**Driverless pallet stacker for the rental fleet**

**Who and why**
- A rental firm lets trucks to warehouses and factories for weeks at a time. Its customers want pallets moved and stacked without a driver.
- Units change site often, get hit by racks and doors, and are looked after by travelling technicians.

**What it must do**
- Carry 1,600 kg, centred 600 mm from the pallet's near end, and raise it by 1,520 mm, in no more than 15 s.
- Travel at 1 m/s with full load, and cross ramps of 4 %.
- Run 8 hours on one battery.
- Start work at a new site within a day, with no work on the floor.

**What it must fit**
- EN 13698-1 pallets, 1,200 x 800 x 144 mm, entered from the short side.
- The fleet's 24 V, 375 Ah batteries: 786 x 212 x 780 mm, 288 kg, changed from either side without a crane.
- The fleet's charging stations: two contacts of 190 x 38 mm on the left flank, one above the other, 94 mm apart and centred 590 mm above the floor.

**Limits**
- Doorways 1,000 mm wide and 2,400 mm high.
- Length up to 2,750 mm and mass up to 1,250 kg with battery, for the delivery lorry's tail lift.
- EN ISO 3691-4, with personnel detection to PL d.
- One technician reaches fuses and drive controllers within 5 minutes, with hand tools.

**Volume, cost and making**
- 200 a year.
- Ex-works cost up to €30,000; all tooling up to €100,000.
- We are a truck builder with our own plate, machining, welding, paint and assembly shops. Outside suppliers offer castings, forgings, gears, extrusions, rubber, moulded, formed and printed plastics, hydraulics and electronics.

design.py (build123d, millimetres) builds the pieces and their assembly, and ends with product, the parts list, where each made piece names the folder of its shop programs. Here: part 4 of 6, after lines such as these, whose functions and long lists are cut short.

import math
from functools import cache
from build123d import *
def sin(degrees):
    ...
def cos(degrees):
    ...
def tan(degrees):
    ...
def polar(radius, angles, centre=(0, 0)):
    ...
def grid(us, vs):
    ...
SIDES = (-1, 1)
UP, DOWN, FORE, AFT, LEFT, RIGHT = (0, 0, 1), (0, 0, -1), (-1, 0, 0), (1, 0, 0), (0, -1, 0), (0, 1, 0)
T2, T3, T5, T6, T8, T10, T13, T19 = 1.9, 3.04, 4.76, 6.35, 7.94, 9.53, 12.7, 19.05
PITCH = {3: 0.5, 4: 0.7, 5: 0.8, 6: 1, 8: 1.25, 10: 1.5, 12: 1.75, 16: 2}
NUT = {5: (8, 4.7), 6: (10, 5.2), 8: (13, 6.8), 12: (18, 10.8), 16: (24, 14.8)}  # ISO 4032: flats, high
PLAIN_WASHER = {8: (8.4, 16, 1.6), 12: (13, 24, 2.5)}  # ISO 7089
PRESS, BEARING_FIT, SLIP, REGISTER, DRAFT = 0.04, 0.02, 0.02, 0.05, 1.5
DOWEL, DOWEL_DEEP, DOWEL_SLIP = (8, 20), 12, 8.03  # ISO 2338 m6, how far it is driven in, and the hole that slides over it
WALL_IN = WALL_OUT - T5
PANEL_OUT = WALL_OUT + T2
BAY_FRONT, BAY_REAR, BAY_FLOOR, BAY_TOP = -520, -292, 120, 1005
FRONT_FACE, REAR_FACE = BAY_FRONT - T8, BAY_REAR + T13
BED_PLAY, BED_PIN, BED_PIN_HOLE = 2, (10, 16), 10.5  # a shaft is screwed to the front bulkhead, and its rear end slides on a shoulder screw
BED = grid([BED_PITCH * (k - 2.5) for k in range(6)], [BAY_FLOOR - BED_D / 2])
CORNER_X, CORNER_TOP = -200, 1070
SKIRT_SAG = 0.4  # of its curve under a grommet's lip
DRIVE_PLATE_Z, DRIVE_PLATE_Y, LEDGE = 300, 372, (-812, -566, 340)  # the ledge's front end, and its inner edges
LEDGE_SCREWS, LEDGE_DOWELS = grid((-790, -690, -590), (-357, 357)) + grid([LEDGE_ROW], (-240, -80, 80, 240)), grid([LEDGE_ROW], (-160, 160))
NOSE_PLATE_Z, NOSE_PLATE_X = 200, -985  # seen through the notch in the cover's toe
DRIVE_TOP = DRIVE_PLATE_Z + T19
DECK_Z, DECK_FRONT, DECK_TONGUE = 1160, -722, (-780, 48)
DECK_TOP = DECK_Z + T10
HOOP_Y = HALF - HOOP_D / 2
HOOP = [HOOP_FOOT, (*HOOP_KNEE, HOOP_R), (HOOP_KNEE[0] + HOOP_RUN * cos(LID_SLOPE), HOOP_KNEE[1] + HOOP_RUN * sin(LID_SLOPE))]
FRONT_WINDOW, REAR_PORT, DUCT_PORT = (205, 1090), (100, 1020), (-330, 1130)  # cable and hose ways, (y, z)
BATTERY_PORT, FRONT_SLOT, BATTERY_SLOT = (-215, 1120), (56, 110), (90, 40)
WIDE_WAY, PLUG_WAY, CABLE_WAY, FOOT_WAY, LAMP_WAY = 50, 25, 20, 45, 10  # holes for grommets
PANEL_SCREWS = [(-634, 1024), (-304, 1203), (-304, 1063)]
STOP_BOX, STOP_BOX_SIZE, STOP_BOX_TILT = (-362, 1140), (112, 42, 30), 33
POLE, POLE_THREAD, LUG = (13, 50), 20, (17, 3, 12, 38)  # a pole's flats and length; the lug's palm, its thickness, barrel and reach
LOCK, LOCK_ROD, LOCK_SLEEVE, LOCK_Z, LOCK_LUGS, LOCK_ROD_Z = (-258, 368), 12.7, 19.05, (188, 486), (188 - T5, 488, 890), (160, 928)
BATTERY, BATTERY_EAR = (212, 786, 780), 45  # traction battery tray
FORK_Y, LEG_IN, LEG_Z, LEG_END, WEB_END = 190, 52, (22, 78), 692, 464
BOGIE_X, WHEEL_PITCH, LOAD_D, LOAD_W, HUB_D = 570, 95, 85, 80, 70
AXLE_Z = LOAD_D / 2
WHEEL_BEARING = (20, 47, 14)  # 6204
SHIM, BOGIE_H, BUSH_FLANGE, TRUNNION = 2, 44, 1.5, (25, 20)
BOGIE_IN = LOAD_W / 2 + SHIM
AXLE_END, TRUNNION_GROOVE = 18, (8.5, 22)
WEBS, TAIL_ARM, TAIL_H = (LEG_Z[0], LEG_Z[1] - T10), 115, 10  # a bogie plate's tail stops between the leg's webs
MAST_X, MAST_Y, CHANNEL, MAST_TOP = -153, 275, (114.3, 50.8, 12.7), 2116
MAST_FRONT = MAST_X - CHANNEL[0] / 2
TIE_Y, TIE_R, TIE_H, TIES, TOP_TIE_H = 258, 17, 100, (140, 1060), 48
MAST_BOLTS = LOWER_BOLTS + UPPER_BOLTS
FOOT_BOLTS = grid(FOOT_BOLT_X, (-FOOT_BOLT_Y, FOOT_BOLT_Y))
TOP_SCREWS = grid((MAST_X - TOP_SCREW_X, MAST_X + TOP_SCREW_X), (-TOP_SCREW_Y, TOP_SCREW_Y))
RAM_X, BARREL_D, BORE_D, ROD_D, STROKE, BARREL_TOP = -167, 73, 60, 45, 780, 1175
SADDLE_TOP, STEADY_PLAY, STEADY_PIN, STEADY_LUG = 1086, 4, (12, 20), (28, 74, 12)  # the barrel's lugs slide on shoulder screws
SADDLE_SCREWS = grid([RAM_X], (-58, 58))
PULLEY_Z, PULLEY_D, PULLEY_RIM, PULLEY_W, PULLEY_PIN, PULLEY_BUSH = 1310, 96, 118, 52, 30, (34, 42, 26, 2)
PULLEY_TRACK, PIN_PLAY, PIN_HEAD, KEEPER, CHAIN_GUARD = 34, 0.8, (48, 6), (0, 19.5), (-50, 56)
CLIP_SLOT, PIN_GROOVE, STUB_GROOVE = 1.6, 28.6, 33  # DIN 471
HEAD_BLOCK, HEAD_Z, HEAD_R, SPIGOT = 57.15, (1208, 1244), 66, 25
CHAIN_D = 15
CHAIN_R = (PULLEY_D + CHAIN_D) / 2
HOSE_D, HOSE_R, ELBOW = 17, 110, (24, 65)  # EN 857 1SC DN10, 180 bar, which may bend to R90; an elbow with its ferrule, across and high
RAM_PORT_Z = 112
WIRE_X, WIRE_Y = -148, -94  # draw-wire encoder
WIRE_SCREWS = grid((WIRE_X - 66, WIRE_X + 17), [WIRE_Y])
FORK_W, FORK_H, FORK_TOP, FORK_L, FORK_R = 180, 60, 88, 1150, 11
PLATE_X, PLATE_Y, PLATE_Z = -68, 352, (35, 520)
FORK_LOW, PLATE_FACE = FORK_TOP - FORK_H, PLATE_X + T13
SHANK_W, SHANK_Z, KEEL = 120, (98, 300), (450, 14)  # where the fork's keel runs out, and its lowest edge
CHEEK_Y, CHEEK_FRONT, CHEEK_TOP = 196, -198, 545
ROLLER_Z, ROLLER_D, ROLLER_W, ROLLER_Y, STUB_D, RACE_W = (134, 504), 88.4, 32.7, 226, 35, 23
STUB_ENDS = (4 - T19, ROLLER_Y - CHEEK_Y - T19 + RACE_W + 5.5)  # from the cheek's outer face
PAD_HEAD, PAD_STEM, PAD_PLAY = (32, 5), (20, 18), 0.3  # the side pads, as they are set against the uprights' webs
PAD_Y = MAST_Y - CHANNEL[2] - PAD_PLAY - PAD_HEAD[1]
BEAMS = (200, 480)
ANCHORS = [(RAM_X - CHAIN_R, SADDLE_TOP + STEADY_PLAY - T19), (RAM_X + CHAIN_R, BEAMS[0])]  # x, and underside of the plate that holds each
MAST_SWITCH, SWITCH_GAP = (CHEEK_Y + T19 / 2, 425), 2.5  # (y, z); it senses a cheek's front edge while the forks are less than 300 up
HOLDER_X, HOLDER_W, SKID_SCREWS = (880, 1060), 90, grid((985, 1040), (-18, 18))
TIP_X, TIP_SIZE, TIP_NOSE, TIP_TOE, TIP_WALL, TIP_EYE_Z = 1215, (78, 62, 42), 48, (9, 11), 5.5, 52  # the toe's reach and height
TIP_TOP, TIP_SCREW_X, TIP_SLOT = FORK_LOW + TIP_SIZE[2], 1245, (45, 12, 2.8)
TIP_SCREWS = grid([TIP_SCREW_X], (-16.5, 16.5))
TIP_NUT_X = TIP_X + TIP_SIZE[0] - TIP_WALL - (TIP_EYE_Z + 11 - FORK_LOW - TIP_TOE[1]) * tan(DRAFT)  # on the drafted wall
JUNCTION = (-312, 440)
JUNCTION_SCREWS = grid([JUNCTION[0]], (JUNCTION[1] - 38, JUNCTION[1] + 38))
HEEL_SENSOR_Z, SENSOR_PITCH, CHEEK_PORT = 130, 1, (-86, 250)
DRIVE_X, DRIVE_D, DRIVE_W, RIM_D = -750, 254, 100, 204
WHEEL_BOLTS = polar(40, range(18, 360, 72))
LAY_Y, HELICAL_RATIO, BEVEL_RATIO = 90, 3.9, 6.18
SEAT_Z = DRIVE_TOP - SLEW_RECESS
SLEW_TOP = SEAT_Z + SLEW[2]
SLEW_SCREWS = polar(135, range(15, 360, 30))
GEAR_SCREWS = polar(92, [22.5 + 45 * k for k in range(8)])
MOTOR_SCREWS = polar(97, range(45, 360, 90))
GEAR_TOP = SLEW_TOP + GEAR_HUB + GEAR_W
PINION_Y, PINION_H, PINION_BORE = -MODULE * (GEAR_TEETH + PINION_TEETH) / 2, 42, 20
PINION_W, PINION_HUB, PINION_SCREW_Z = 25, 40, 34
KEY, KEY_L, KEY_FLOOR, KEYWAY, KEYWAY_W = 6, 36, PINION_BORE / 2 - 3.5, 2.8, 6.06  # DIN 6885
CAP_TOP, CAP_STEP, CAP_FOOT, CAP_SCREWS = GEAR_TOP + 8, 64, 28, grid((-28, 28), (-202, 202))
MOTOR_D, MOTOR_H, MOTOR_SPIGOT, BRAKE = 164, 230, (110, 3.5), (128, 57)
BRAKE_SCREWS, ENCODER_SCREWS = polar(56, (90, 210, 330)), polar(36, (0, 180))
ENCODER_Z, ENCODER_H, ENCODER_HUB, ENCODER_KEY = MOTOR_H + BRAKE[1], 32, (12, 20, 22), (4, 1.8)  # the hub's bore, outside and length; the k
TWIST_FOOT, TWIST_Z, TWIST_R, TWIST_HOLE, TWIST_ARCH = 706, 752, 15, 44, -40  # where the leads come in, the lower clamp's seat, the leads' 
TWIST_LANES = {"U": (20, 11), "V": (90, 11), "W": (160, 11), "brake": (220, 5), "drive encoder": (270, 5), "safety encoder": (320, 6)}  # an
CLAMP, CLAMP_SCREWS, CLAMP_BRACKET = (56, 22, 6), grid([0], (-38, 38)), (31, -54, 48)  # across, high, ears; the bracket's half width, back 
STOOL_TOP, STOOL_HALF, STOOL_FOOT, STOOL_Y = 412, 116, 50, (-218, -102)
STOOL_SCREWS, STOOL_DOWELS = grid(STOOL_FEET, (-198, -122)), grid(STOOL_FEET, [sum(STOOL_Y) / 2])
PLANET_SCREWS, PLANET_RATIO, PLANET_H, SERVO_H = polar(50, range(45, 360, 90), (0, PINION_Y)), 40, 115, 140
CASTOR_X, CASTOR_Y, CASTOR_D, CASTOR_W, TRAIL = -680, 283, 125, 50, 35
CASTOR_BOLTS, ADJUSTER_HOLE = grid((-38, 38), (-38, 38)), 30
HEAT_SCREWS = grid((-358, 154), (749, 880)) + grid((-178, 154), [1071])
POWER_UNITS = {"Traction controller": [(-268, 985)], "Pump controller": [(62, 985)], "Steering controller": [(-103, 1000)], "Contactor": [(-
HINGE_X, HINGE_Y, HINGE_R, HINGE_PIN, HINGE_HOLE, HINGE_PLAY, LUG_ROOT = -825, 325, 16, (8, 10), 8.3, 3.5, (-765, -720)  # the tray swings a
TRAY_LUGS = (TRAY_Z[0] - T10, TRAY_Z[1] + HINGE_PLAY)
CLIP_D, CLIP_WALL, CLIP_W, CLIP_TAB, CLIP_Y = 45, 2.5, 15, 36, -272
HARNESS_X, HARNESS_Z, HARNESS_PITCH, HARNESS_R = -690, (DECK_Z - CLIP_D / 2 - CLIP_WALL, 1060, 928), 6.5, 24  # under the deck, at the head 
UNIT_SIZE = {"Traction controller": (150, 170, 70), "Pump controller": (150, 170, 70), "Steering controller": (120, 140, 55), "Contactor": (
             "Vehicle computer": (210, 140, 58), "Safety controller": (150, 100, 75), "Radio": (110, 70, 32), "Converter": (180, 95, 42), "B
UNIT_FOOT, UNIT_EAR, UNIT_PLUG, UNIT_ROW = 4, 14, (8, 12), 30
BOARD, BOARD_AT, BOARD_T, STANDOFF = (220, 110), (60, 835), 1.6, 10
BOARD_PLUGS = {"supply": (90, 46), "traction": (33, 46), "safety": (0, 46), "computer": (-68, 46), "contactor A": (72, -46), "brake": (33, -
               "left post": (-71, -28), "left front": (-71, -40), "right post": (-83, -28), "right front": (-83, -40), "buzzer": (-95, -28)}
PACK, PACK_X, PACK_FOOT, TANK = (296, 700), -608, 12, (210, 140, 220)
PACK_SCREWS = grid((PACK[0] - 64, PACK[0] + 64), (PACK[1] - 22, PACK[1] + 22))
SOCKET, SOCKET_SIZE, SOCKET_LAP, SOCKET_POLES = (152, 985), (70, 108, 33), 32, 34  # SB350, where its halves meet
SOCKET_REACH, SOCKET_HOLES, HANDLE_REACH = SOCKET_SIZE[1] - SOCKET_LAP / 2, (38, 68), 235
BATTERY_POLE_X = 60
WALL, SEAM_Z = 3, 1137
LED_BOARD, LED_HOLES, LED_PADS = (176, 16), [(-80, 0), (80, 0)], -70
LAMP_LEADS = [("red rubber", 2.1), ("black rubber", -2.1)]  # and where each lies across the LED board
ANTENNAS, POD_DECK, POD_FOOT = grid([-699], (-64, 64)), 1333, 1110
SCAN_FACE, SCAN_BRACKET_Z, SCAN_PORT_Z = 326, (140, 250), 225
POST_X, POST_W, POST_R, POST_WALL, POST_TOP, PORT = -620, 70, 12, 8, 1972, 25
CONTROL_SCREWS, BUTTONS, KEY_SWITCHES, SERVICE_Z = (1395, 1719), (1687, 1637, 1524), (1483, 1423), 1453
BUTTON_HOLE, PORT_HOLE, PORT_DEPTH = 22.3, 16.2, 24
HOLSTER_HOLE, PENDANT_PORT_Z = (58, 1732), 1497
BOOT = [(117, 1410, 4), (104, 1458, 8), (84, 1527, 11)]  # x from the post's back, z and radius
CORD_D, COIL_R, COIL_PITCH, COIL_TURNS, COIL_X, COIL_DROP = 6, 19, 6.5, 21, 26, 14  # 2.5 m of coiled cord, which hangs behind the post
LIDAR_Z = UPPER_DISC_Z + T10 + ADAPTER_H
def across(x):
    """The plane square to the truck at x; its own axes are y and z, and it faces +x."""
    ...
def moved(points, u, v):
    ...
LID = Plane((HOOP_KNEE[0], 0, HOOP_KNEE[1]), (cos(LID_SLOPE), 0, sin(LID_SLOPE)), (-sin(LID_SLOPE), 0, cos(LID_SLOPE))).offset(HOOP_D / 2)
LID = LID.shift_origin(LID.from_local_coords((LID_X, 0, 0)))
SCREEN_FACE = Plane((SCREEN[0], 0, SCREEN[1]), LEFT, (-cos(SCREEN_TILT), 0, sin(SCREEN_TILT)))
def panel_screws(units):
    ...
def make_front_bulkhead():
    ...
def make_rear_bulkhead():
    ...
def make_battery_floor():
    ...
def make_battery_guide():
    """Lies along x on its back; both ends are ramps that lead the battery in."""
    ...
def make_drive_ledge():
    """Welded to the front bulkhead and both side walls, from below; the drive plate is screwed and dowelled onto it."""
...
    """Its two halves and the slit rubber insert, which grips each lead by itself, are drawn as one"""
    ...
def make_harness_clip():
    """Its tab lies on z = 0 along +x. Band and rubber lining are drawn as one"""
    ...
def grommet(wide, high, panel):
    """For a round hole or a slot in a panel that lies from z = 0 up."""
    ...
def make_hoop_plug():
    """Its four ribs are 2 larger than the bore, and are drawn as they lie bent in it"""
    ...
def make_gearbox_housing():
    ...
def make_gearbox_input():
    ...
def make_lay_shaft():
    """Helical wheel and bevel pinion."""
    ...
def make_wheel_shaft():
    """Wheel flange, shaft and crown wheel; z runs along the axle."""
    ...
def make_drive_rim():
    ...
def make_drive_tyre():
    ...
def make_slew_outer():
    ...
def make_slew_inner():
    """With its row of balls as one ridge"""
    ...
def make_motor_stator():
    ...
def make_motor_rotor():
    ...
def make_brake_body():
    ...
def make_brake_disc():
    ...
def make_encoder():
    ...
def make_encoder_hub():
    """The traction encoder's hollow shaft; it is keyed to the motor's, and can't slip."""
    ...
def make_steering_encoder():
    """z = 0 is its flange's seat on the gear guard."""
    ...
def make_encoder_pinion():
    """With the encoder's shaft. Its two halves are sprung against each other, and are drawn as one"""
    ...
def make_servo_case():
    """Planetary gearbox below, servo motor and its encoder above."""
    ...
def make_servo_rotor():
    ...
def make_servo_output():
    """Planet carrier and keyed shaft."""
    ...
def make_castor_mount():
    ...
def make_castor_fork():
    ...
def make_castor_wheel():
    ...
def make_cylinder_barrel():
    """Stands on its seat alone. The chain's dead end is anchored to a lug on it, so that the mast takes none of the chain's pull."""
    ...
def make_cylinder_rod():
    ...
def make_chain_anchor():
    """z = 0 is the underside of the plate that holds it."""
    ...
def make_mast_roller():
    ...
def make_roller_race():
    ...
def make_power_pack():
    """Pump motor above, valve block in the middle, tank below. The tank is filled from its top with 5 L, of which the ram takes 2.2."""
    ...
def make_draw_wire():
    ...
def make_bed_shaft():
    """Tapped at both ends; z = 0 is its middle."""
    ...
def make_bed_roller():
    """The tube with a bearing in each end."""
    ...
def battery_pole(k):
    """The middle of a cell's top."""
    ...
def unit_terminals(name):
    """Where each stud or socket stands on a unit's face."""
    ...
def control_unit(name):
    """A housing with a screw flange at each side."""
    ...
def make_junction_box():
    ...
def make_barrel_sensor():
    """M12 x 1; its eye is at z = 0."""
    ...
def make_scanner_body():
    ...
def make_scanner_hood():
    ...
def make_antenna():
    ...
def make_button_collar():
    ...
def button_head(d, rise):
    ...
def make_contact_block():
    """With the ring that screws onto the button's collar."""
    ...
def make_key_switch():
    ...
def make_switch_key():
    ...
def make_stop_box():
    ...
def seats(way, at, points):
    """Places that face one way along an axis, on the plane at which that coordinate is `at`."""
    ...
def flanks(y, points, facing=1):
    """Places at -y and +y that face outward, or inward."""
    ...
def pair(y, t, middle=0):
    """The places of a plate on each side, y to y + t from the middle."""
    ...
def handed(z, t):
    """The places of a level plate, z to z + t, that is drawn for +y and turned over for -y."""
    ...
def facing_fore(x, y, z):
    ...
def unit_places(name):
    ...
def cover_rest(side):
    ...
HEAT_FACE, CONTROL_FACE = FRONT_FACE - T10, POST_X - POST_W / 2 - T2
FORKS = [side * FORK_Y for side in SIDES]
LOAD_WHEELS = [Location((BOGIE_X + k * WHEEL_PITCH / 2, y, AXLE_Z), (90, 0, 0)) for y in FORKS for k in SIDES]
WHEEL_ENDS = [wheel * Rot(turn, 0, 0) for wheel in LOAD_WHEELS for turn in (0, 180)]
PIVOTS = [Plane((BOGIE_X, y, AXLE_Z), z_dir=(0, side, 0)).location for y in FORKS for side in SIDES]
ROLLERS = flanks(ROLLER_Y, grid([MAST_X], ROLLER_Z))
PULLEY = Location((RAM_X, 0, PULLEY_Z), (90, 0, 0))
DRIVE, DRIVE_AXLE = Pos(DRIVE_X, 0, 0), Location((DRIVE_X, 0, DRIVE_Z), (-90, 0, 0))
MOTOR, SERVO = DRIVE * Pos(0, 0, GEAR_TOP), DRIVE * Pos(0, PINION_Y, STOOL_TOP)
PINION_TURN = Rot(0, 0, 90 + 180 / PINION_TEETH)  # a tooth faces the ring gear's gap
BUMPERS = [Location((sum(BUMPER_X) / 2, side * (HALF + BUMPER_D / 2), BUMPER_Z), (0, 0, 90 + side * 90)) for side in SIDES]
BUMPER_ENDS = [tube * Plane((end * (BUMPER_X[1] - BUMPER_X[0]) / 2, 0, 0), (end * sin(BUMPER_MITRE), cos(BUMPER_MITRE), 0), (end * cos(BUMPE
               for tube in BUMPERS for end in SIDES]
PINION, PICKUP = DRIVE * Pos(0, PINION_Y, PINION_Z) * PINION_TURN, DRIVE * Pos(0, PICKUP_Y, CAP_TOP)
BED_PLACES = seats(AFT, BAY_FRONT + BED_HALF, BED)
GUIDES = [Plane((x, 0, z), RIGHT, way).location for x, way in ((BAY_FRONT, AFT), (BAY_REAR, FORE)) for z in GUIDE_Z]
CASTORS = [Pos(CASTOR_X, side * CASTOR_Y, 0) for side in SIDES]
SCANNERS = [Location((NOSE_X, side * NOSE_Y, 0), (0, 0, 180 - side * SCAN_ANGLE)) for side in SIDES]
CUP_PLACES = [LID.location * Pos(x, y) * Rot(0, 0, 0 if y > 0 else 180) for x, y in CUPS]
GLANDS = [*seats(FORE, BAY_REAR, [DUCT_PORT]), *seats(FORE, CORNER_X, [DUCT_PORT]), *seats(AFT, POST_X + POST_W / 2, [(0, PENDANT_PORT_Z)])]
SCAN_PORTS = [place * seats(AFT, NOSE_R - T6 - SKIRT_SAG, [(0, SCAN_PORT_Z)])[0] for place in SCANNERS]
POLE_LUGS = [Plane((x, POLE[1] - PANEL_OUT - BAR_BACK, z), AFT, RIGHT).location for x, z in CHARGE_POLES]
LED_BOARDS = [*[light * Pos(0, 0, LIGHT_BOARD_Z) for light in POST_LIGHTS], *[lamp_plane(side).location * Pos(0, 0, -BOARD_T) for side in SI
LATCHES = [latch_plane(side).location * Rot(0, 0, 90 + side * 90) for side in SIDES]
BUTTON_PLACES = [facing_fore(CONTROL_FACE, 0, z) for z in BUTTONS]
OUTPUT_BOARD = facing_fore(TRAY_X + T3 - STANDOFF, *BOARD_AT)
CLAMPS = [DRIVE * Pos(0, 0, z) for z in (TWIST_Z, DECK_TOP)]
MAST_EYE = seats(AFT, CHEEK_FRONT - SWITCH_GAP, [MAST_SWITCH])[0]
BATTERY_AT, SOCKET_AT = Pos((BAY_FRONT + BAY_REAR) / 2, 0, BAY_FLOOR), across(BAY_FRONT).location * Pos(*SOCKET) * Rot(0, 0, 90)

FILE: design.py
STANDARD = {
    "ISO4762 M3x8": ["Board screw"], "ISO4762 M4x10": ["Encoder screw", "Steering encoder screw", "Tray unit screw"], "ISO4762 M4x12": ["Clamp screw"],
    "ISO4762 M5x12": ["Junction screw", "Power unit screw", "Scanner screw"], "ISO4762 M5x16": ["Height encoder screw", "Stop box screw"], "ISO4762 M5x20": ["Lidar screw"],
    "ISO4762 M6x12": ["Gear guard screw", "Tray screw", "Clip screw"], "ISO4762 M6x16": ["Servo screw", "Heat plate screw"], "ISO4762 M6x20": ["Adapter screw"], "ISO4762 M6x40": ["Socket screw"], "ISO4762 M6x70": ["Brake screw"],
    "ISO4762 M8x20": ["Pack screw", "Foot screw", "Lug screw"], "ISO4762 M8x25": ["Bed screw"], "ISO4762 M10x25": ["Stool screw"], "ISO4762 M10x30": ["Motor screw", "Ledge screw"], "ISO4762 M10x40": ["Slewing screw"],
    "ISO4762 M10x80": ["Gear screw"], "ISO4762 M12x25": ["Mast bolt"], "ISO4762 M12x35": ["Castor bolt", "Wheel bolt", "Mast foot bolt"],
    "ISO7380 M4x8": ["Control screw"], "ISO7380 M4x12": ["Lens screw", "Keeper screw"], "ISO7380 M5x10": ["Holster screw", "Guard screw"], "ISO7380 M5x45": ["Tip screw"],
    "ISO7380 M6x12": ["Panel screw"], "ISO7380 M6x16": ["Latch screw", "Chain guard screw"], "ISO7380 M6x25": ["Lid screw"],
    "ISO10642 M6x12": ["Skid screw"], "ISO10642 M6x25": ["Post screw"], "ISO10642 M8x25": ["Top screw", "Bar screw", "Pole screw"], "ISO10642 M8x50": ["Charge screw"],
    "ISO4026 M5x6": ["Collar screw"], "ISO4026 M6x10": ["Pinion screw"], "ISO4026 M8x16": ["Head screw"], "ISO4026 M8x20": ["Trunnion screw"], "ISO4026 M12x50": ["Pad screw"], "ISO4017 M8x55": ["Levelling bolt"],
    "ISO7089 M8": ["Foot washer", "Lug washer"], "ISO7089 M12": ["Mast washer", "Mast foot washer"], "ISO4032 M8": ["Levelling nut"], "ISO4032 M16": ["Anchor nut"], "ISO4035 M12": ["Antenna nut", "Pad nut"],
    "TAPPING 2.9x9.5": ["LED screw"], "TAPPING 4.2x16": ["Pod screw"], "CLINCH M4": ["Tray nut", "Gear guard nut", "Clamp nut"], "CLINCH M6": ["Wall nut", "Clip nut"], "STANDOFF M3x10": ["Standoff"],
    "BEARING 6204": ["Wheel bearing inner", "Wheel bearing outer"], "ISO2338 8x20": ["Stool dowel", "Plate dowel"],
}
BRIGHT = ("Panel screw", "Charge screw", "Bar screw", "Pole screw", "Tip screw", "Control screw", "Chain guard screw")
SHOULDER_SCREWS = {"Bed pin": (*BED_PIN, 24), "Hinge pin": (*HINGE_PIN, 11), "Cylinder screw": (*STEADY_PIN, 40)}  # shoulder, its length, grams
GROMMETS = {  # hole wide and high, panel, grams
    "Hose grommet": (WIDE_WAY, WIDE_WAY, T13, 10), "Foot grommet": (FOOT_WAY, FOOT_WAY, T10, 8),
    "Cheek grommet": (CABLE_WAY, CABLE_WAY, T19, 5), "Lamp grommet": (LAMP_WAY, LAMP_WAY, POST_WALL, 1), "Window grommet": (*FRONT_SLOT, T8, 16), "Battery grommet": (*BATTERY_SLOT, T8, 10),
    "Skirt grommet": (PLUG_WAY, PLUG_WAY, T6 + SKIRT_SAG, 3)}


def lining(name):
    return grommet(*GROMMETS[name][:3])


def thread(d, start, end, male=False, pitch=None):
    return {"male": male, "d": d, "pitch": pitch or PITCH[d], "from": list(start), "to": list(end)}


def tapped(d, points, z0, z1):
    return [thread(d, (*p, z0), (*p, z1)) for p in points]


def unit(name, material, parts):
    """A bought unit: each of its parts with finish, grams and threads."""
    return {part: {"bought": name, "material": material, "finish": finish, "grams": grams, **({"threads": threads} if threads else {})} for part, (finish, grams, *threads) in parts.items()}


def copies(name, *numbers):
    return [f"{name}-{k}" for k in numbers]


def every(name, count):
    return copies(name, *range(1, count + 1))


def one(*names):
    return [f"{name}-1" for name in names]


def joined(how, these, those):
    """Pairs two lists of copies off in order; the shorter one is shared out evenly."""
    count = max(len(these), len(those))
    return [[these[k * len(these) // count], those[k * len(those) // count], how] for k in range(count)]


def hinge(name, on, at, axis, **words):
    return {"name": name, "type": "hinge", "on": on, "moves": name, "at": list(at), "axis": list(axis), **words}


def put(names, way=UP, travel=60, **words):
    return {"put": names, "from": list(way), "travel": travel, **words}


def outward(name, count, travel=40, sign=1):
    """Copies on both flanks: those at -y first."""
    names = every(name, count)
    return [put(names[: count // 2], (0, -sign, 0), travel), put(names[count // 2 :], (0, sign, 0), travel)]


def axially(name, places, travel=30, sign=1, numbers=None):
    """One step a copy, each along its own axis."""
    return [put(copies(name, k), Plane(places[k - 1]).z_dir * sign, travel) for k in numbers or range(1, len(places) + 1)]


def group(name, *steps):
    return {"group": name, "steps": list(steps)}


# ---- Chain, hose and cables
# Each lead ends in a crimped lug or a keyed plug, and is tied to the frame beside it; the LED boards' leads are soldered at the board. Most lugs and plugs, and the ties, are left out


def cable(d, finish, *corners, radius=None):
    """Runs straight from corner to corner and rounds each. A corner is a point of the chassis, or (body, point)."""
    bodies = [c[0] if len(c) == 2 else "chassis" for c in corners]
    points = [Vector(c[1] if len(c) == 2 else c) for c in corners]
    legs = [b - a for a, b in zip(points, points[1:])]
    ways = [leg.normalized() for leg in legs]
    wanted = [0, *[(radius or max(4 * d, 16)) * tan(a.get_angle(b) / 2) for a, b in zip(ways, ways[1:])], 0]
    room = [min(1, (leg.length - 1) / max(a + b, 1)) for leg, a, b in zip(legs, wanted, wanted[1:])]
    through = [(bodies[0], points[0], ways[0])]
    for k in range(1, len(legs)):
        back = max(1, wanted[k] * min(room[k - 1], room[k]))
        through += [(bodies[k], points[k] - ways[k - 1] * back, ways[k - 1]), (bodies[k], points[k] + ways[k] * back, ways[k])]
    through.append((bodies[-1], points[-1], ways[-1]))
    return {"d": d, "finish": finish, "through": [[body, list(point), list(way)] for body, point, way in through]}


def on(body, *points):
    return [(body, point) for point in points]


def spot(place, *point):
    return tuple((place * Pos(*point)).position)


def lead(name, word, reach=40, copy=0):
    """A unit's terminal, and the corner in front of it."""
    return [spot(unit_places(name)[copy], *unit_terminals(name)[word], UNIT_SIZE[name][2] + out) for out in (0, reach)]


def plug(name, reach=24, copy=0):
    """The socket under a unit, and the corner below it."""
    return [spot(unit_places(name)[copy], 0, -UNIT_SIZE[name][1] / 2 - UNIT_PLUG[0] - out, UNIT_PLUG[1]) for out in (0, reach)]


def board_lead(name, reach=40):
    """A header of the output board, and the corner in front of it."""
    return [spot(OUTPUT_BOARD, *BOARD_PLUGS[name], BOARD_T + out) for out in (10, reach)]


@cache
def harness_lanes():
    """The leads' ways round the tray's hinge, packed side by side; those that lie foremost on the tray come first. The tray's swing only twists the upright run."""
    top, head, low = HARNESS_Z
    corners = [Vector(HARNESS_X, -HINGE_Y, top), Vector(HINGE_X, -HINGE_Y, head), Vector(HINGE_X, -HINGE_Y, low)]
    ways = [Vector(LEFT), (corners[1] - corners[0]).normalized(), Vector(DOWN), Vector(RIGHT)]
    lanes = []
    for u, v in grid(range(-4, 5), range(-3, 4)):
        aside, lane = Vector(u + v / 2, 0, v * sin(60)) * HARNESS_PITCH, []
        if aside.length < CLIP_D / 2:
            for corner, a, b in zip(corners, ways, ways[1:]):
                mitre = -aside.dot(b) / (1 + a.dot(b))
                lane.append(tuple(corner + aside + a * mitre))
                aside += (a + b) * mitre
            lanes.append(lane)
    return sorted(lanes, key=lambda lane: lane[2][0])


def harness(lane, y, run):
    """Joins the harness under the deck at y, goes round the hinge and along the tray, and branches forward to a run that is given from its socket outward."""
    way, (front, branch, _) = harness_lanes()[lane], run[-1]
    (x, _, z), (top_x, _, top_z) = way[-1], way[0]
    return [(top_x, y, top_z), *way, (x, branch, z), (front, branch, z), *run[::-1]]


def to_tray(d, finish, start, lane, y, run):
    return cable(d, finish, *start, *harness(lane, y, run), radius=min(HARNESS_R, 9 * d))


def twist(word, *start):
    """A lead of the steered unit: in to the axis and through the lower clamp, free for 390 up to the deck's clamp, then over an arch. Steering only twists the free length."""
    x, y = polar(TWIST_R, [TWIST_LANES[word][0]], (DRIVE_X, 0))[0]
    crown = DECK_TOP + CLAMP[1] + y - TWIST_ARCH
    return [*on("steering", *start, (x, y, TWIST_FOOT), (x, y, TWIST_Z + CLAMP[1])), (x, y, DECK_Z), (x, y, crown), (x, 2 * TWIST_ARCH - y, crown)]


def below(corners, z):
    """The corners, and one more straight under the last."""
    return [*corners, (*corners[-1][:2], z)]


def chain():
    """Leaf chain BL644, 98 kN, drawn as two round strands"""
    (front, low), (rear, foot) = [(x, z + 90) for x, z in ANCHORS]
    over = [["ram", (RAM_X - CHAIN_R * cos(a), PULLEY_Z + CHAIN_R * sin(a)), (sin(a), cos(a))] for a in range(0, 181, 45)]
    run = [["chassis", (front, low), (0, 1)], *over, ["lift", (rear, foot), (0, -1)]]
    return [{"d": CHAIN_D, "finish": "blackened steel", "through": [[body, [x, side * CHAIN_D / 2, z], [u, 0, w]] for body, (x, z), (u, w) in run]} for side in SIDES]


def hose():
    y, high = FRONT_WINDOW[0], FRONT_WINDOW[1] - 28
    return cable(HOSE_D, "black rubber", (PACK_X, y, PACK[1] + ELBOW[1]), (PACK_X, y, high), (-445, y, high), (-345, *REAR_PORT), (RAM_X, *REAR_PORT), (RAM_X, REAR_PORT[0], RAM_PORT_Z + ELBOW[1]), radius=HOSE_R)


def power_cables():
    plus, minus, phase = "red rubber", "black rubber", "orange rubber"
    main, branch, light = 14, 11, 8  # 70, 35 and 16 mm2
    traction, steering, pump, fuses = "Traction controller", "Steering controller", "Pump controller", "Fuse block"
    x, (y, z), (port_y, port_z) = BAY_FRONT + SOCKET_SIZE[2] / 2, SOCKET, BATTERY_PORT
    high, low, tail = z + SOCKET_POLES / 2, z - SOCKET_POLES / 2, y + SOCKET_REACH
    far, near = [spot(BATTERY_AT, BATTERY_POLE_X, battery_pole(k), BATTERY[2] - 8) for k in (0, 11)]
    lugs = [[spot(place, LUG[3] + out, 0, LUG[2] / 2 - 1) for out in (0, 45)] for place in POLE_LUGS]
    star = lead(traction, "minus", main / 2 + 0.5)[1]  # all returns meet on this stud
    cables = [
        cable(main, plus, far, (*far[:2], 950), (far[0], 130, 950), (-375, tail + 50, high), (x, tail + 50, high), (x, tail, high)),
        cable(main, minus, near, (*near[:2], low), (-420, tail + 50, low - 12), (x, tail + 50, low), (x, tail, low)),
        cable(main, plus, (x, y - SOCKET_REACH, high), (x, -60, high), (-450, port_y + 26, port_z), (-650, port_y + 26, port_z), (-680, -150, 1000), *lead(fuses, "battery", 100)[::-1]),
        cable(main, minus, (x, y - SOCKET_REACH, low), (x, -90, low), (-440, port_y + 6, port_z), (*star[:2], port_z), star),
        cable(main, plus, *lead(fuses, "main", 90), *lead("Contactor", "right", 80, 2)[::-1]),
        cable(main, plus, *lead("Contactor", "left", 58, 2), *lead("Contactor", "left", 52, 1)[::-1]),
        cable(main, plus, *lead("Contactor", "right", 60, 1), (-650, -110, 875), *lead(fuses, "switched", 80)[::-1]),
        cable(branch, plus, *lead(fuses, "traction", 60), *lead(traction, "plus", 40)[::-1]),
        cable(branch, plus, *lead(fuses, "pump", 68), *lead(pump, "plus", 40)[::-1]),
        cable(light, plus, *lead(fuses, "steering", 45), *lead(steering, "plus", 34)[::-1]),
        cable(light, minus, *lead(traction, "minus", 30), *lead(steering, "minus", 45)[::-1]),
        cable(branch, minus, *lead(traction, "minus", 46), *lead(pump, "minus", 46)[::-1]),
        cable(branch, plus, *lugs[1], (lugs[1][1][0], -330, 700), (-650, -318, 740), *lead("Contactor", "left", 50)[::-1]),
        cable(branch, plus, *lead("Contactor", "right", 40), (-640, -200, 775), (-640, -40, 775), *lead(fuses, "charge", 60)[::-1]),
        cable(branch, minus, *lugs[0], (lugs[0][1][0], -290, 570), (-650, -245, 685), *lead(traction, "minus", 84)[::-1]),
        *[cable(branch, finish, *lead(pump, word, reach), (PACK_X, PACK[0] + side * 24, 1052), (PACK_X, PACK[0] + side * 24, PACK[1] + 265))
          for finish, word, side, reach in ((plus, "motor plus", -1, 48), (minus, "motor minus", 1, 84))],
        *[cable(d, finish, *lead(steering, word, 65), (-685 + u, -200, 795), (DRIVE_X + u, -262, 720), spot(SERVO, u, -112, 204), spot(SERVO, u, -58, 204))
          for d, finish, word, u in ((14, phase, "motor", 10), (6, minus, "encoder", -12))],  # three cores of 10 mm2, and the servo's encoder
    ]
    for u, word in zip((26, 0, -26), "UVW"):  # to the steered motor, in fine-stranded cable that is made to be twisted
        stud, end = spot(MOTOR, u, 98, MOTOR_H + 8), lead(traction, word)[0]
        run = below(twist(word, stud, (*stud[:2], TWIST_FOOT)), end[2])
        cables.append(cable(branch, phase, *run, (run[-1][0], *end[1:]), end))
    return cables


def control_cables():
    grey, safe, bus, plus = "grey rubber", "yellow rubber", "purple rubber", "red rubber"
    computer, safety, traction, steering = "Vehicle computer", "Safety controller", "Traction controller", "Steering controller"
    pickup, valve, switch = spot(PICKUP, 0, 0, 72), (PACK_X - 108, PACK[0] + 20, PACK[1]), spot(MAST_EYE, 0, 0, -46)
    coil = [spot(MOTOR, -r, 0, MOTOR_H + 35) for r in (BRAKE[0] / 2, 92)]
    encoder = {word: spot(MOTOR, *polar(TWIST_R, [TWIST_LANES[word][0]])[0], ENCODER_Z + ENCODER_H) for word in ("drive encoder", "safety encoder")}
    cables = [
        # On the tray
        cable(6, grey, *lead("Converter", "computer", 35), (-878, -146, 952), *plug(computer, 20)[::-1]),
        cable(6, grey, *lead("Converter", "safety", 25), (-910, 60, 957), *plug(safety, 20)[::-1]),
        cable(6, grey, *lead("Converter", "board", 26), *board_lead("supply", 49)[::-1]),
        cable(6, safe, *lead(safety, "board", 22), *board_lead("safety", 90)[::-1]),
        cable(6, grey, *lead(computer, "board", 30), *board_lead("computer", 115)[::-1]),
        cable(5, bus, *lead(safety, "bus", 50), *lead(computer, "safety bus", 58)[::-1]),
        cable(5, grey, *plug("Radio", 32), (-880, 215, 975), (-890, -250, 975), *lead(computer, "radio", 36)[::-1]),
        cable(4, grey, *plug("Buzzer"), (-850, 235, 794), *board_lead("buzzer", 30)[::-1]),
        # From the power panel
        to_tray(4, plus, [*plug("Fuse block"), (-700, 135, 718)], 6, 160, lead("Converter", "plus", 20)),
        to_tray(4, "black rubber", [*lead(traction, "minus", 24), (-634, -150, 1090)], 17, -155, lead("Converter", "minus", 20)),
        to_tray(4, grey, [*plug(traction, 22), (-690, -245, 870)], 31, -225, board_lead("traction", 90)),
        to_tray(5, bus, [*plug(steering), (-704, -110, 898)], 25, -145, lead(computer, "drive bus", 40)),
        to_tray(4, plus, [*plug(steering, 32), (-718, -75, 890)], 21, -115, board_lead("key", 85)),
        *[cable(d, finish, *plug(steering, drop), *plug(name, drop - 30)[::-1]) for d, finish, drop in ((5, bus, 48), (3, plus, 56)) for name in (traction, "Pump controller")],
        to_tray(4, grey, [*plug("Contactor", 24, 0), (-620, -305, 730), (-700, -250, 770)], 9, -220, lead(computer, "charging", 55)),
        to_tray(5, safe, [*plug("Contactor", 24, 1), (-690, -165, 730)], 20, -225, board_lead("contactor B", 70)),
        to_tray(5, safe, [*plug("Contactor", 24, 2), (-724, -150, 730)], 32, -165, board_lead("contactor A", 50)),
        to_tray(4, grey, [valve, (PACK_X - 150, *valve[1:]), (-730, 240, 900)], 12, 250, board_lead("valve", 75)),
        # From drive and steering
        to_tray(5, grey, below(twist("brake", *coil, (*coil[1][:2], TWIST_FOOT)), 1075), 36, -70, board_lead("brake", 95)),
        to_tray(6, safe, below(twist("safety encoder", encoder["safety encoder"]), 1120), 30, -70, lead(safety, "traction encoder", 34)),
        cable(5, grey, *below(twist("drive encoder", encoder["drive encoder"]), 880), (-720, -275, 862), *plug(traction, 30)[::-1]),
        to_tray(6, safe, [pickup, (*pickup[:2], 1060)], 23, 120, lead(safety, "steering encoder", 34)),
        # From the mast
        to_tray(5, bus, [(WIRE_X - 56, WIRE_Y, 100), (-235, WIRE_Y, 100), (-235, 82, REAR_PORT[1]), (-350, 82, REAR_PORT[1]), (-450, 190, 1105), (-610, 190, 1105)], 1, 155, lead(computer, "height", 45)),
        to_tray(5, safe, [switch, (-268, *switch[1:]), (-240, 118, REAR_PORT[1]), (-320, 118, REAR_PORT[1]), (-440, 220, 1105), (-610, 220, 1105)], 5, 180, lead(safety, "mast switch", 22)),
        cable(1, "steel", (WIRE_X, WIRE_Y, LEG_Z[1] + 76), ("lift", (WIRE_X, WIRE_Y, BEAMS[0]))),  # the encoder's wire
    ]
    ports, lanes = ((BATTERY_PORT[0] - 30, BATTERY_PORT[1]), (FRONT_WINDOW[0], 1125)), ((16, 13), (26, 14))
    for side, hand, place, board, port, (scan_lane, stop_lane) in zip(SIDES, ("left", "right"), SCANNERS, LED_BOARDS[2:], ports, lanes):
        coupling = [(-932, side * 236, z) for z in (400, 490)]  # the scanner's pigtail ends in an M12 plug, which passes bracket and skirt and is mated behind the front cover
        cables += [
            cable(6, safe, spot(place, SCAN_FACE, 0, SCAN_PORT_Z), spot(place, 200, 0, SCAN_PORT_Z), (-932, side * 236, 260), coupling[0]), cable(15, "black rubber", *coupling),
            to_tray(6, safe, below([coupling[1], (-932, side * 236, 540), (-782, side * 205, 720)], 1085), scan_lane, side * 235, lead(safety, f"{hand} scanner", 38 + side * 5)),
            to_tray(5, safe, [(STOP_BOX[0], side * PANEL_OUT, STOP_BOX[1]), (STOP_BOX[0], side * 340, STOP_BOX[1]), (-420, *port), (-600, *port)], stop_lane, port[0] + 36, lead(safety, f"{hand} stop", 48)),
        ]
        for finish, pad in LAMP_LEADS:  # with half a metre of loop, so that the front cover can be set down before its lamps are unplugged
            loop = [(x, side * 170 + pad, 600) for x in (-915, -865)]
            cables.append(cable(1.7, finish, spot(board, LED_PADS, pad, 0), spot(board, LED_PADS, pad, -30), *loop, *board_lead(f"{hand} front", 75 + pad)[::-1]))
    return cables


def pendant_cord(*outward_run):
    """Out of the post through a gland, down the coil, and up again into the boot."""
    back, (x, z, _) = POST_X + POST_W / 2, BOOT[0]

    def coil(turns):
        """Its first turn drops under the gland."""
        drop = COIL_PITCH * turns + COIL_DROP * sin(90 * min(turns, 1)) ** 2
        return Vector(back + COIL_X + COIL_R * sin(360 * turns), COIL_R * (1 - cos(360 * turns)), PENDANT_PORT_Z - drop)

    places = [(coil(k / 4), (coil(k / 4 + 0.01) - coil(k / 4 - 0.01)).normalized()) for k in range(1, 4 * COIL_TURNS)]
    end = coil(COIL_TURNS)
    cord = cable(CORD_D, "black rubber", *outward_run, tuple(coil(0)), radius=HARNESS_R)
    tail = cable(CORD_D, "black rubber", tuple(end), (back + x + 16, 0, end.Z - 6), (back + x, 0, z))
    cord["through"] += [["chassis", list(place), list(way)] for place, way in places] + tail["through"]
    return cord


def post_cables():
    grey, safe, computer, safety = "grey rubber", "yellow rubber", "Vehicle computer", "Safety controller"
    back, key = POST_X + POST_W / 2, plug("Converter", 20)

    def down(angle, z):
        """From above the post's foot, through the deck."""
        return below([(*polar(14, [angle], (POST_X, 0))[0], 1300)], z)

    def behind(z, y):
        return [(CONTROL_FACE + PORT_DEPTH, 0, z), (CONTROL_FACE + PORT_DEPTH + 16, y, z)]

    contacts = [spot(place, 0, 0, -45) for place in BUTTON_PLACES]
    cables = [
        to_tray(6, "green rubber", [(POST_X, 0, LIDAR_Z), (POST_X, 0, 1880), (back - 13, 8, 1790), (back - 13, 8, 1420), *down(30, 1095)], 8, 60, lead(computer, "lidar", 60)),
        *[cable(3, safe, a, (a[0] + 12, -4, a[2]), (b[0] + 12, -4, b[2]), b) for a, b in zip(contacts, contacts[1:])],
        to_tray(4, safe, [contacts[2], (contacts[2][0] + 15, -8, BUTTONS[2]), *down(330, 1115)], 22, -30, lead(safety, "buttons", 44)),
        to_tray(4, grey, [*behind(KEY_SWITCHES[0], 6), *down(150, 1120)], 18, 60, [*key, (-895, *key[1][1:])]),
        to_tray(4, grey, [*behind(SERVICE_Z, -6), *down(210, 1135)], 2, -30, lead(computer, "service", 20)),
        to_tray(4, safe, [*behind(KEY_SWITCHES[1], 0), *down(180, 1130)], 7, -50, lead(safety, "mode key", 46)),
        pendant_cord(*harness(19, 40, lead(safety, "pendant", 36))[::-1], *down(0, 1080)[::-1], (POST_X + 4, 0, PENDANT_PORT_Z)),
        to_tray(6, grey, below([*[spot(SCREEN_FACE.location, 0, -20, -out) for out in (23, 45)], (-785, 66, 1200)], 1115), 0, 60, lead(computer, "display", 50)),
    ]
    for ((side, hand, place), (finish, pad)), lane in zip(grid(list(zip(SIDES, ("left", "right"), LED_BOARDS)), LAMP_LEADS), (29, 28, 24, 27)):
        start = [spot(place, LED_PADS, pad, 0), spot(place, LED_PADS, pad / 2, -22)]
        cables.append(to_tray(1.7, finish, [*start, (start[1][0], side * 20, 1440), *down(180 - side * 90 - 4 * pad, 1105)], lane, side * 90 + pad, board_lead(f"{hand} post", 95 + pad)))
    for hand, (x, y), drop, lane in zip(("left", "right"), ANTENNAS, (74, 80), (33, 34)):
        start = below([(x, y, POD_DECK - 16), (x, y, POD_DECK - 28), (-772, drop, POD_DECK - 33)], 1090)
        cables.append(to_tray(3, "black rubber", start, lane, drop + 5, lead("Radio", hand, 58)))
    return cables


def fork_cables():
    grey, (y, z), face = "black rubber", JUNCTION, PLATE_X - 14
    (duct_y, duct_z), (port_x, port_z) = DUCT_PORT, CHEEK_PORT
    eye, tail, laid = TIP_EYE_Z, TIP_X + TIP_SIZE[0] - 47, FORK_LOW + 2.5
    cables = [cable(7, grey, *harness(10, -200, lead("Vehicle computer", "forks", 44))[::-1], (-600, BATTERY_PORT[0] - 15, 1112), (-420, BATTERY_PORT[0] - 15, 1112), (-340, duct_y, duct_z), (-162, duct_y, duct_z),
                    *on("ram", (-162, duct_y, 270), (face, duct_y + 4, 270)), ("lift", (face, duct_y + 4, z - 30)))]
    for side, middle, start in zip(SIDES, FORKS, (y + 18, y + 6)):
        corner = middle + side * (FORK_W / 2 - 13)
        down = [(face, start, port_z + 3), (face, corner, port_z + 3)] if side > 0 else [(face + 6, start, 330), (face + 6, corner, 280)]  # over the heel plates
        inside = [(down[1][0], corner, 75), (HOLDER_X[0] - 130, corner, 75), (HOLDER_X[0] - 30, middle, laid + T6), (HOLDER_X[1] + 15, middle, laid + T6),
                  (HOLDER_X[1] + 50, middle, laid), (TIP_X + 11, middle, laid), (tail - 11, middle, eye), (tail, middle, eye)]
        cables.append(cable(4, grey, *on("lift", (down[0][0], start, z - 30), *down, *inside)))
    round_beam = [(port_x - 2, y - 4, port_z - 3), (port_x - 2, -130, port_z - 3), (-136, -58, port_z - 3), (-136, -58, 170), (-120, -30, HEEL_SENSOR_Z), (-120, 0, HEEL_SENSOR_Z)]
    cables.append(cable(4, grey, *on("lift", (port_x - 2, y - 4, z - 30), *round_beam, (PLATE_FACE - 46, 0, HEEL_SENSOR_Z))))
    return cables


if __name__ == "__main__":
    side_wall, hoop, bumper, leg_bar, leg_web, leg_nose = make_side_wall(), make_hoop(), make_bumper(), make_leg_bar(), make_leg_web(), make_leg_nose()
    lock_lug, lid_lug, latch_lug, rest, bracket = make_lock_lug(), make_lid_lug(), make_latch_lug(), make_cover_rest(), make_scanner_bracket()
    hub, tyre, axle, bogie_plate, trunnion = make_wheel_hub(), make_load_tyre(), make_axle(), make_bogie_plate(), make_trunnion()
    upright, cheek, stub, fork, doubler, shank_piece = make_upright(), make_cheek(), make_roller_stub(), make_fork(), make_doubler(), make_shank()
    holder, skid, tip, sensor, head_cheek, anchor = make_tip_holder(), make_tip_skid(), make_tip_housing(), make_barrel_sensor(), make_head_cheek(), make_chain_anchor()
    roller, race, stub_clip, pulley_bush, bogie_bush = make_mast_roller(), make_roller_race(), circlip(STUB_GROOVE, 5.6, 3.9, 2.5, 5, 5), flanged_bush(PULLEY_PIN, *PULLEY_BUSH), flanged_bush(20, 23, 30, 9, BUSH_FLANGE)
    mount, castor_fork, castor_wheel = make_castor_mount(), make_castor_fork(), make_castor_wheel()
    guard, guard_plate, scanner, hood = make_guard_shell(), make_guard_plate(), make_scanner_body(), make_scanner_hood()
    bar, retainer, sleeve, lock_rod, lock_collar, stop_box, contactor = make_charge_bar(), make_retainer(), make_lock_sleeve(), make_lock_rod(), make_lock_collar(), make_stop_box(), control_unit("Contactor")
    cup, tab, rosette, pad, lens, lens_cap, led_board = make_screw_cup(), make_lid_buffer(), make_latch_plate(), make_latch_pad(), make_post_lens(), make_lens_cap(), make_led_board()
    collar, contacts, antenna, leveller, stop_head = make_button_collar(), make_contact_block(), make_antenna(), hex_bolt(8, 55), button_head(30, 42)
    tray_lug, bumper_cap, hoop_plug, stud, gland = make_tray_lug(), make_bumper_cap(), make_hoop_plug(), make_weld_stud(), make_gland()
    guide, bed_shaft, bed_roller, fork_tip, heel_plate, side_pad = make_battery_guide(), make_bed_shaft(), make_bed_roller(), make_fork_tip(), make_heel_plate(), make_side_pad()
    dowel, pole, pole_bush, pole_lug, key_switch, switch_key = make_dowel(), make_pole(), make_pole_bush(), make_pole_lug(), make_key_switch(), make_switch_key()
    leg_pad, mast_foot, clamp, clip = make_leg_pad(), make_mast_foot(), make_cable_clamp(), make_harness_clip()
    assembly = Compound(children=[
        across(FRONT_FACE).location * make_front_bulkhead(),  # Front bulkhead-1

        across(BAY_REAR).location * make_rear_bulkhead(),  # Rear bulkhead-1
        Pos(0, 0, LEG_Z[1]) * make_battery_floor(),  # Battery floor-1
        *[place * guide for place in GUIDES],  # Battery guide
        *[place * bed_shaft for place in BED_PLACES],  # Bed shaft
        *[place * bed_roller for place in BED_PLACES],  # Bed roller
        *[seat * cap_screw(8, 25) for seat in seats(FORE, FRONT_FACE, BED)],  # Bed screw
        *[seat * shoulder_screw(*BED_PIN) for seat in seats(AFT, BAY_REAR - BED_PLAY, BED)],  # Bed pin
        Pos(0, 0, DRIVE_PLATE_Z - T13) * make_drive_ledge(),  # Drive ledge-1
        Pos(0, 0, DRIVE_PLATE_Z) * make_drive_plate(),  # Drive plate-1
        *[seat * dowel for seat in seats(UP, DRIVE_PLATE_Z - DOWEL_DEEP, LEDGE_DOWELS)],  # Plate dowel
        *[seat * cap_screw(10, 30) for seat in seats(UP, DRIVE_TOP, LEDGE_SCREWS)],  # Ledge screw
        Pos(0, 0, DECK_Z) * make_deck(),  # Deck-1
        *[place * side_wall for place in pair(WALL_IN, T5)],  # Side wall
        *[seat * clinch_nut(6) for seat in flanks(WALL_IN, PANEL_SCREWS, -1)],  # Wall nut
        *[place * tray_lug for z in TRAY_LUGS for place in handed(z, T10)],  # Tray lug
        Pos() * make_skirt(),  # Skirt-1
        Pos(0, 0, NOSE_PLATE_Z) * make_nose_plate(),  # Nose plate-1
        *[Pos(0, side * HOOP_Y) * hoop for side in SIDES],  # Hoop
        *[Plane((HOOP[2][0], side * HOOP_Y, HOOP[2][1]), z_dir=LID.x_dir).location * hoop_plug for side in SIDES],  # Hoop plug
        *[place * bumper for place in BUMPERS],  # Bumper
        *[place * bumper_cap for place in BUMPER_ENDS],  # Bumper cap
        *[place * leg_bar for y in FORKS for place in pair(LEG_IN, T19, y)],  # Leg bar
        *[Pos(0, y, z) * leg_web for y in FORKS for z in WEBS],  # Leg web
        *[across(LEG_END - T13 - 2).location * Pos(y, 0) * leg_nose for y in FORKS],  # Leg nose
        *[place * leg_pad for place in handed(LEG_Z[1] - T19, T19)],  # Leg pad
        Pos(0, 0, LEG_Z[1] - T19) * make_cylinder_seat(),  # Cylinder seat-1
        Pos() * make_cable_duct(),  # Cable duct-1
        *[place * gland for place in GLANDS],  # Cable gland
        seats(AFT, CORNER_X + T3, [DUCT_PORT])[0] * make_gland_nut(),  # Gland nut-1
        across(BAY_REAR).location * Pos(*REAR_PORT) * lining("Hose grommet"),  # Hose grommet-1
        across(FRONT_FACE).location * Pos(*FRONT_WINDOW) * lining("Window grommet"),  # Window grommet-1
        across(FRONT_FACE).location * Pos(*BATTERY_PORT) * lining("Battery grommet"),  # Battery grommet-1
        *[place * lining("Skirt grommet") for place in SCAN_PORTS],  # Skirt grommet
        *[Pos(LOCK[0], side * LOCK[1], z) * lock_lug for side in SIDES for z in LOCK_LUGS],  # Lock lug
        *[place * lid_lug for place in CUP_PLACES],  # Lid lug
        *[place * Pos(0, 0, -WALL - 3 - T6) * latch_lug for place in LATCHES],  # Latch lug
        *[cover_rest(side) * rest for side in SIDES],  # Cover rest
        *[place * bracket for place in SCANNERS],  # Scanner bracket

        *[place * hub for place in LOAD_WHEELS],  # Wheel hub
        *[place * tyre for place in LOAD_WHEELS],  # Load tyre
        *[place * axle for place in LOAD_WHEELS],  # Axle
        *[place * Pos(0, 0, LOAD_W / 2 - WHEEL_BEARING[2]) * ring(WHEEL_BEARING[0], 28.6, WHEEL_BEARING[2]) for place in WHEEL_ENDS],  # Wheel bearing inner
        *[place * Pos(0, 0, LOAD_W / 2 - WHEEL_BEARING[2]) * ring(28.7, *WHEEL_BEARING[1:]) for place in WHEEL_ENDS],  # Wheel bearing outer
        *[place * Pos(0, 0, LOAD_W / 2) * ring(20.1, 28, SHIM) for place in WHEEL_ENDS],  # Wheel shim
        *[place * Pos(BOGIE_X, AXLE_Z) * bogie_plate for y in FORKS for place in pair(BOGIE_IN, T8, y)],  # Bogie plate
        *[place * Pos(0, 0, BOGIE_IN + T8) * bogie_bush for place in PIVOTS],  # Bogie bush
        *[place * Pos(0, 0, LEG_IN) * trunnion for place in PIVOTS],  # Trunnion
        *[Pos(BOGIE_X, y + side * (LEG_IN + T19 / 2), AXLE_Z + TRUNNION_GROOVE[1] / 2 + 20) * set_screw(8, 20) for y in FORKS for side in SIDES],  # Trunnion screw
        *[place * mount for place in CASTORS],  # Castor mount
        *[place * castor_fork for place in CASTORS],  # Castor fork
        *[place * Location((TRAIL, 0, CASTOR_D / 2), (90, 0, 0)) * castor_wheel for place in CASTORS],  # Castor wheel
        *[place * seat * cap_screw(12, 35) for place in CASTORS for seat in seats(UP, DRIVE_TOP, CASTOR_BOLTS)],  # Castor bolt

        DRIVE * make_gearbox_housing(),  # Gearbox housing-1
        DRIVE * make_gearbox_input(),  # Gearbox input-1
        DRIVE * Pos(0, LAY_Y) * make_lay_shaft(),  # Gearbox lay shaft-1
        DRIVE_AXLE * make_wheel_shaft(),  # Gearbox wheel shaft-1
        *[DRIVE_AXLE * Pos(0, 0, y) * ring(35.1, 72, 18.25) for y in (62, 127.75)],  # Gearbox taper bearing
        DRIVE_AXLE * make_drive_rim(),  # Drive rim-1
        DRIVE_AXLE * make_drive_tyre(),  # Drive tyre-1
        *[DRIVE_AXLE * seat * cap_screw(12, 35) for seat in seats(DOWN, 16, WHEEL_BOLTS)],  # Wheel bolt
        DRIVE * Pos(0, 0, SEAT_Z) * make_slew_outer(),  # Slewing ring outer-1
        DRIVE * Pos(0, 0, SEAT_Z) * make_slew_inner(),  # Slewing ring inner-1
        *[DRIVE * seat * cap_screw(10, 40) for seat in seats(UP, SEAT_Z + 23, SLEW_SCREWS)],  # Slewing screw
        DRIVE * Pos(0, 0, SLEW_TOP) * make_ring_gear(),  # Ring gear-1
        *[DRIVE * seat * cap_screw(10, 80) for seat in seats(UP, GEAR_TOP, GEAR_SCREWS)],  # Gear screw
        DRIVE * make_gear_guard(),  # Gear guard-1
        *[DRIVE * seat * cap_screw(6, 12) for seat in seats(UP, DRIVE_TOP + T2, CAP_SCREWS)],  # Gear guard screw
        *[PICKUP * seat * clinch_nut(4) for seat in seats(DOWN, -T2, ENCODER_SCREWS)],  # Gear guard nut
        PICKUP * make_steering_encoder(),  # Steering encoder-1
        PICKUP * Rot(0, 0, 180) * PINION_TURN * make_encoder_pinion(),  # Encoder pinion-1
        *[PICKUP * seat * cap_screw(4, 10) for seat in seats(UP, 3, ENCODER_SCREWS)],  # Steering encoder screw
        MOTOR * make_motor_stator(),  # Traction stator-1
        MOTOR * make_motor_rotor(),  # Traction rotor-1
        *[MOTOR * seat * cap_screw(10, 30) for seat in seats(UP, 12, MOTOR_SCREWS)],  # Motor screw
        MOTOR * Pos(0, 0, MOTOR_H) * make_brake_body(),  # Brake body-1
        MOTOR * Pos(0, 0, MOTOR_H) * make_brake_disc(),  # Brake disc-1
        *[MOTOR * Pos(*at, ENCODER_Z + under) * cap_screw(6, 70) for at, under in zip(BRAKE_SCREWS, (0, T3, T3))],  # Brake screw
        MOTOR * Pos(0, 0, ENCODER_Z) * make_encoder(),  # Traction encoder-1
        MOTOR * Pos(0, 0, ENCODER_Z) * make_encoder_hub(),  # Encoder hub-1
        *[MOTOR * seat * cap_screw(4, 10) for seat in seats(UP, ENCODER_Z + 3, ENCODER_SCREWS)],  # Encoder screw
        DRIVE * make_clamp_bracket(),  # Clamp bracket-1
        *[CLAMPS[0] * seat * clinch_nut(4) for seat in seats(DOWN, -T3, CLAMP_SCREWS)],  # Clamp nut
        *[place * clamp for place in CLAMPS],  # Cable clamp
        *[place * seat * cap_screw(4, 12) for place in CLAMPS for seat in seats(UP, CLAMP[2], CLAMP_SCREWS)],  # Clamp screw
        DRIVE * make_steering_stool(),  # Steering stool-1
        *[DRIVE * seat * cap_screw(10, 25) for seat in seats(UP, DRIVE_TOP + T6, STOOL_SCREWS)],  # Stool screw
        *[DRIVE * seat * dowel for seat in seats(UP, DRIVE_TOP - DOWEL_DEEP, STOOL_DOWELS)],  # Stool dowel
        SERVO * make_servo_case(),  # Steering servo case-1
        SERVO * make_servo_rotor(),  # Steering servo rotor-1
        SERVO * PINION_TURN * make_servo_output(),  # Steering servo output-1
        *[DRIVE * seat * cap_screw(6, 16) for seat in seats(UP, STOOL_TOP + 10, PLANET_SCREWS)],  # Servo screw
        PINION * make_pinion(),  # Pinion-1
        PINION * Location((KEY_FLOOR, 0, PINION_H / 2), (0, 90, 0)) * make_key(),  # Pinion key-1
        PINION * seats(LEFT, -(PINION_BORE - SLIP) / 2 - 10, [(0, PINION_SCREW_Z)])[0] * set_screw(6, 10),  # Pinion screw-1

        *[Location((MAST_X, side * MAST_Y, LEG_Z[1]), (0, 0, 90 + side * 90)) * upright for side in SIDES],  # Upright
        *[place * mast_foot for place in handed(LEG_Z[1], T13)],  # Mast foot
        Pos(0, 0, TIES[0]) * make_mast_tie(),  # Mast tie-1
        Pos(0, 0, TIES[1]) * make_upper_tie(),  # Upper tie-1
        Pos(0, 0, MAST_TOP - TOP_TIE_H) * make_top_tie(),  # Top tie-1
        Pos(0, 0, SADDLE_TOP - T19) * make_saddle(),  # Saddle-1
        across(MAST_FRONT - T6).location * Pos(*MAST_SWITCH) * make_switch_tab(),  # Switch tab-1
        MAST_EYE * sensor,  # Mast switch-1
        seats(FORE, MAST_FRONT - T6, [MAST_SWITCH])[0] * nut(12, 4),  # Switch nut-1
        *[seat * ring(*PLAIN_WASHER[12]) for seat in seats(AFT, REAR_FACE + T10, MAST_BOLTS)],  # Mast washer
        *[seat * cap_screw(12, 25) for seat in seats(AFT, REAR_FACE + T10 + PLAIN_WASHER[12][2], MAST_BOLTS)],  # Mast bolt
        *[seat * ring(*PLAIN_WASHER[12]) for seat in seats(UP, LEG_Z[1] + T13, FOOT_BOLTS)],  # Mast foot washer
        *[seat * cap_screw(12, 35) for seat in seats(UP, LEG_Z[1] + T13 + PLAIN_WASHER[12][2], FOOT_BOLTS)],  # Mast foot bolt
        Pos(0, 0, MAST_TOP) * make_top_plate(),  # Top plate-1
        *[seat * sunk_screw(8, 25) for seat in seats(UP, MAST_TOP + T10, TOP_SCREWS)],  # Top screw
        Pos(RAM_X, 0) * make_cylinder_barrel(),  # Cylinder barrel-1
        Pos(RAM_X, 0) * make_cylinder_rod(),  # Cylinder rod-1
        *[seat * shoulder_screw(*STEADY_PIN) for seat in seats(UP, SADDLE_TOP, SADDLE_SCREWS)],  # Cylinder screw
        Pos(RAM_X, 0, HEAD_Z[0]) * make_head_block(),  # Head block-1
        seats(AFT, RAM_X + (SPIGOT - 0.05) / 2 + 16, [(0, HEAD_Z[0] + 16)])[0] * set_screw(8, 16),  # Head screw-1
        *[place * Pos(RAM_X, PULLEY_Z) * head_cheek for place in pair(HEAD_BLOCK / 2, T8)],  # Head cheek
        PULLEY * Pos(*CHAIN_GUARD) * make_chain_guard(),  # Chain guard-1
        *[seat * button_screw(6, 16) for seat in flanks(HEAD_BLOCK / 2 + T8, moved([CHAIN_GUARD], RAM_X, PULLEY_Z))],  # Chain guard screw
        PULLEY * make_pulley(),  # Pulley-1
        *[PULLEY * Rot(turn, 0, 0) * Pos(0, 0, PULLEY_W / 2) * pulley_bush for turn in (0, 180)],  # Pulley bush
        PULLEY * Pos(0, 0, HEAD_BLOCK / 2 + T8) * make_pulley_pin(),  # Pulley pin-1
        PULLEY * Pos(*KEEPER, HEAD_BLOCK / 2 + T8 + PIN_HEAD[1]) * button_screw(4, 12),  # Keeper screw-1
        PULLEY * Pos(0, 0, -HEAD_BLOCK / 2 - T8 - PIN_PLAY - 1.55) * circlip(PIN_GROOVE, 5, 3.5, 2, 4, 4.2),  # Pulley circlip-1
        *[Pos(x, 0, z) * anchor for x, z in ANCHORS],  # Chain anchor
        *[Pos(x, 0, z + h) * nut(16) for x, z in ANCHORS for h in (T19, -NUT[16][1])],  # Anchor nut
        Pos(WIRE_X, WIRE_Y, LEG_Z[1]) * make_draw_wire(),  # Height encoder-1
        *[seat * cap_screw(5, 16) for seat in seats(UP, LEG_Z[1] + 4, WIRE_SCREWS)],  # Height encoder screw

        across(PLATE_X).location * make_carriage_plate(),  # Carriage plate-1
        *[place * cheek for place in pair(CHEEK_Y, T19)],  # Cheek
        *[place * Pos(*CHEEK_PORT) * lining("Cheek grommet") for place in pair(CHEEK_Y, T19)],  # Cheek grommet
        Pos(0, 0, BEAMS[0]) * make_lower_beam(),  # Lower beam-1
        Pos(0, 0, BEAMS[1]) * make_upper_beam(),  # Upper beam-1
        *[place * Pos(0, 0, CHEEK_Y + T19 - ROLLER_Y) * stub for place in ROLLERS],  # Roller stub
        *[place * race for place in ROLLERS],  # Roller race
        *[place * roller for place in ROLLERS],  # Mast roller
        *[place * Pos(0, 0, RACE_W + 0.05) * stub_clip for place in ROLLERS],  # Roller circlip
        *[place * side_pad for place in flanks(PAD_Y, grid([MAST_X], ROLLER_Z))],  # Side pad
        *[seat * set_screw(12, 50) for seat in flanks(PAD_Y - PAD_STEM[1] - 50, grid([MAST_X], ROLLER_Z), -1)],  # Pad screw
        *[seat * nut(12, 6) for seat in flanks(CHEEK_Y + T19 + STUB_ENDS[0], grid([MAST_X], ROLLER_Z), -1)],  # Pad nut
        *[Pos(0, y) * fork for y in FORKS],  # Fork
        *[Pos(0, y) * fork_tip for y in FORKS],  # Fork tip
        *[place * heel_plate for y in FORKS for place in pair(FORK_W / 2, T19, y)],  # Heel plate
        *[place * doubler for y in FORKS for place in pair(FORK_W / 2 - T6 - T10, T10, y)],  # Doubler
        *[Pos(0, y, SHANK_Z[0]) * shank_piece for y in FORKS],  # Shank
        *[Pos(0, y) * holder for y in FORKS],  # Tip holder
        *[Pos(0, y) * skid for y in FORKS],  # Tip skid
        *[seat * sunk_screw(6, 12) for y in FORKS for seat in seats(DOWN, FORK_LOW - T6, moved(SKID_SCREWS, 0, y))],  # Skid screw
        *[Pos(0, y) * tip for y in FORKS],  # Tip housing
        *[seat * button_screw(5, 45) for y in FORKS for seat in seats(UP, TIP_TOP - TIP_SLOT[2], moved(TIP_SCREWS, 0, y))],  # Tip screw
        *[seat * sensor for seat in seats(AFT, TIP_X + TIP_SIZE[0] - 1, grid(FORKS, [TIP_EYE_Z]))],  # Tip sensor
        seats(AFT, PLATE_X + T13, [(0, HEEL_SENSOR_Z)])[0] * sensor,  # Pallet sensor-1
        *[seat * nut(12, 4) for seat in [*seats(FORE, TIP_NUT_X, grid(FORKS, [TIP_EYE_Z])), *seats(FORE, PLATE_X, [(0, HEEL_SENSOR_Z)])]],  # Sensor nut
        facing_fore(PLATE_X, *JUNCTION) * make_junction_box(),  # Junction box-1
        *[seat * cap_screw(5, 12) for seat in seats(FORE, PLATE_X - 3, JUNCTION_SCREWS)],  # Junction screw

        Pos() * make_power_pack(),  # Power pack-1
        *[seat * cap_screw(8, 20) for seat in seats(FORE, FRONT_FACE - PACK_FOOT, PACK_SCREWS)],  # Pack screw
        across(HEAT_FACE).location * make_heat_plate(),  # Heat plate-1
        *[seat * cap_screw(6, 16) for seat in seats(FORE, HEAT_FACE, HEAT_SCREWS)],  # Heat plate screw
        unit_places("Traction controller")[0] * control_unit("Traction controller"),  # Traction controller-1
        unit_places("Pump controller")[0] * control_unit("Pump controller"),  # Pump controller-1
        unit_places("Steering controller")[0] * control_unit("Steering controller"),  # Steering controller-1
        *[place * contactor for place in unit_places("Contactor")],  # Contactor
        unit_places("Fuse block")[0] * control_unit("Fuse block"),  # Fuse block-1
        *[seat * cap_screw(5, 12) for seat in seats(FORE, HEAT_FACE - UNIT_FOOT, panel_screws(POWER_UNITS))],  # Power unit screw
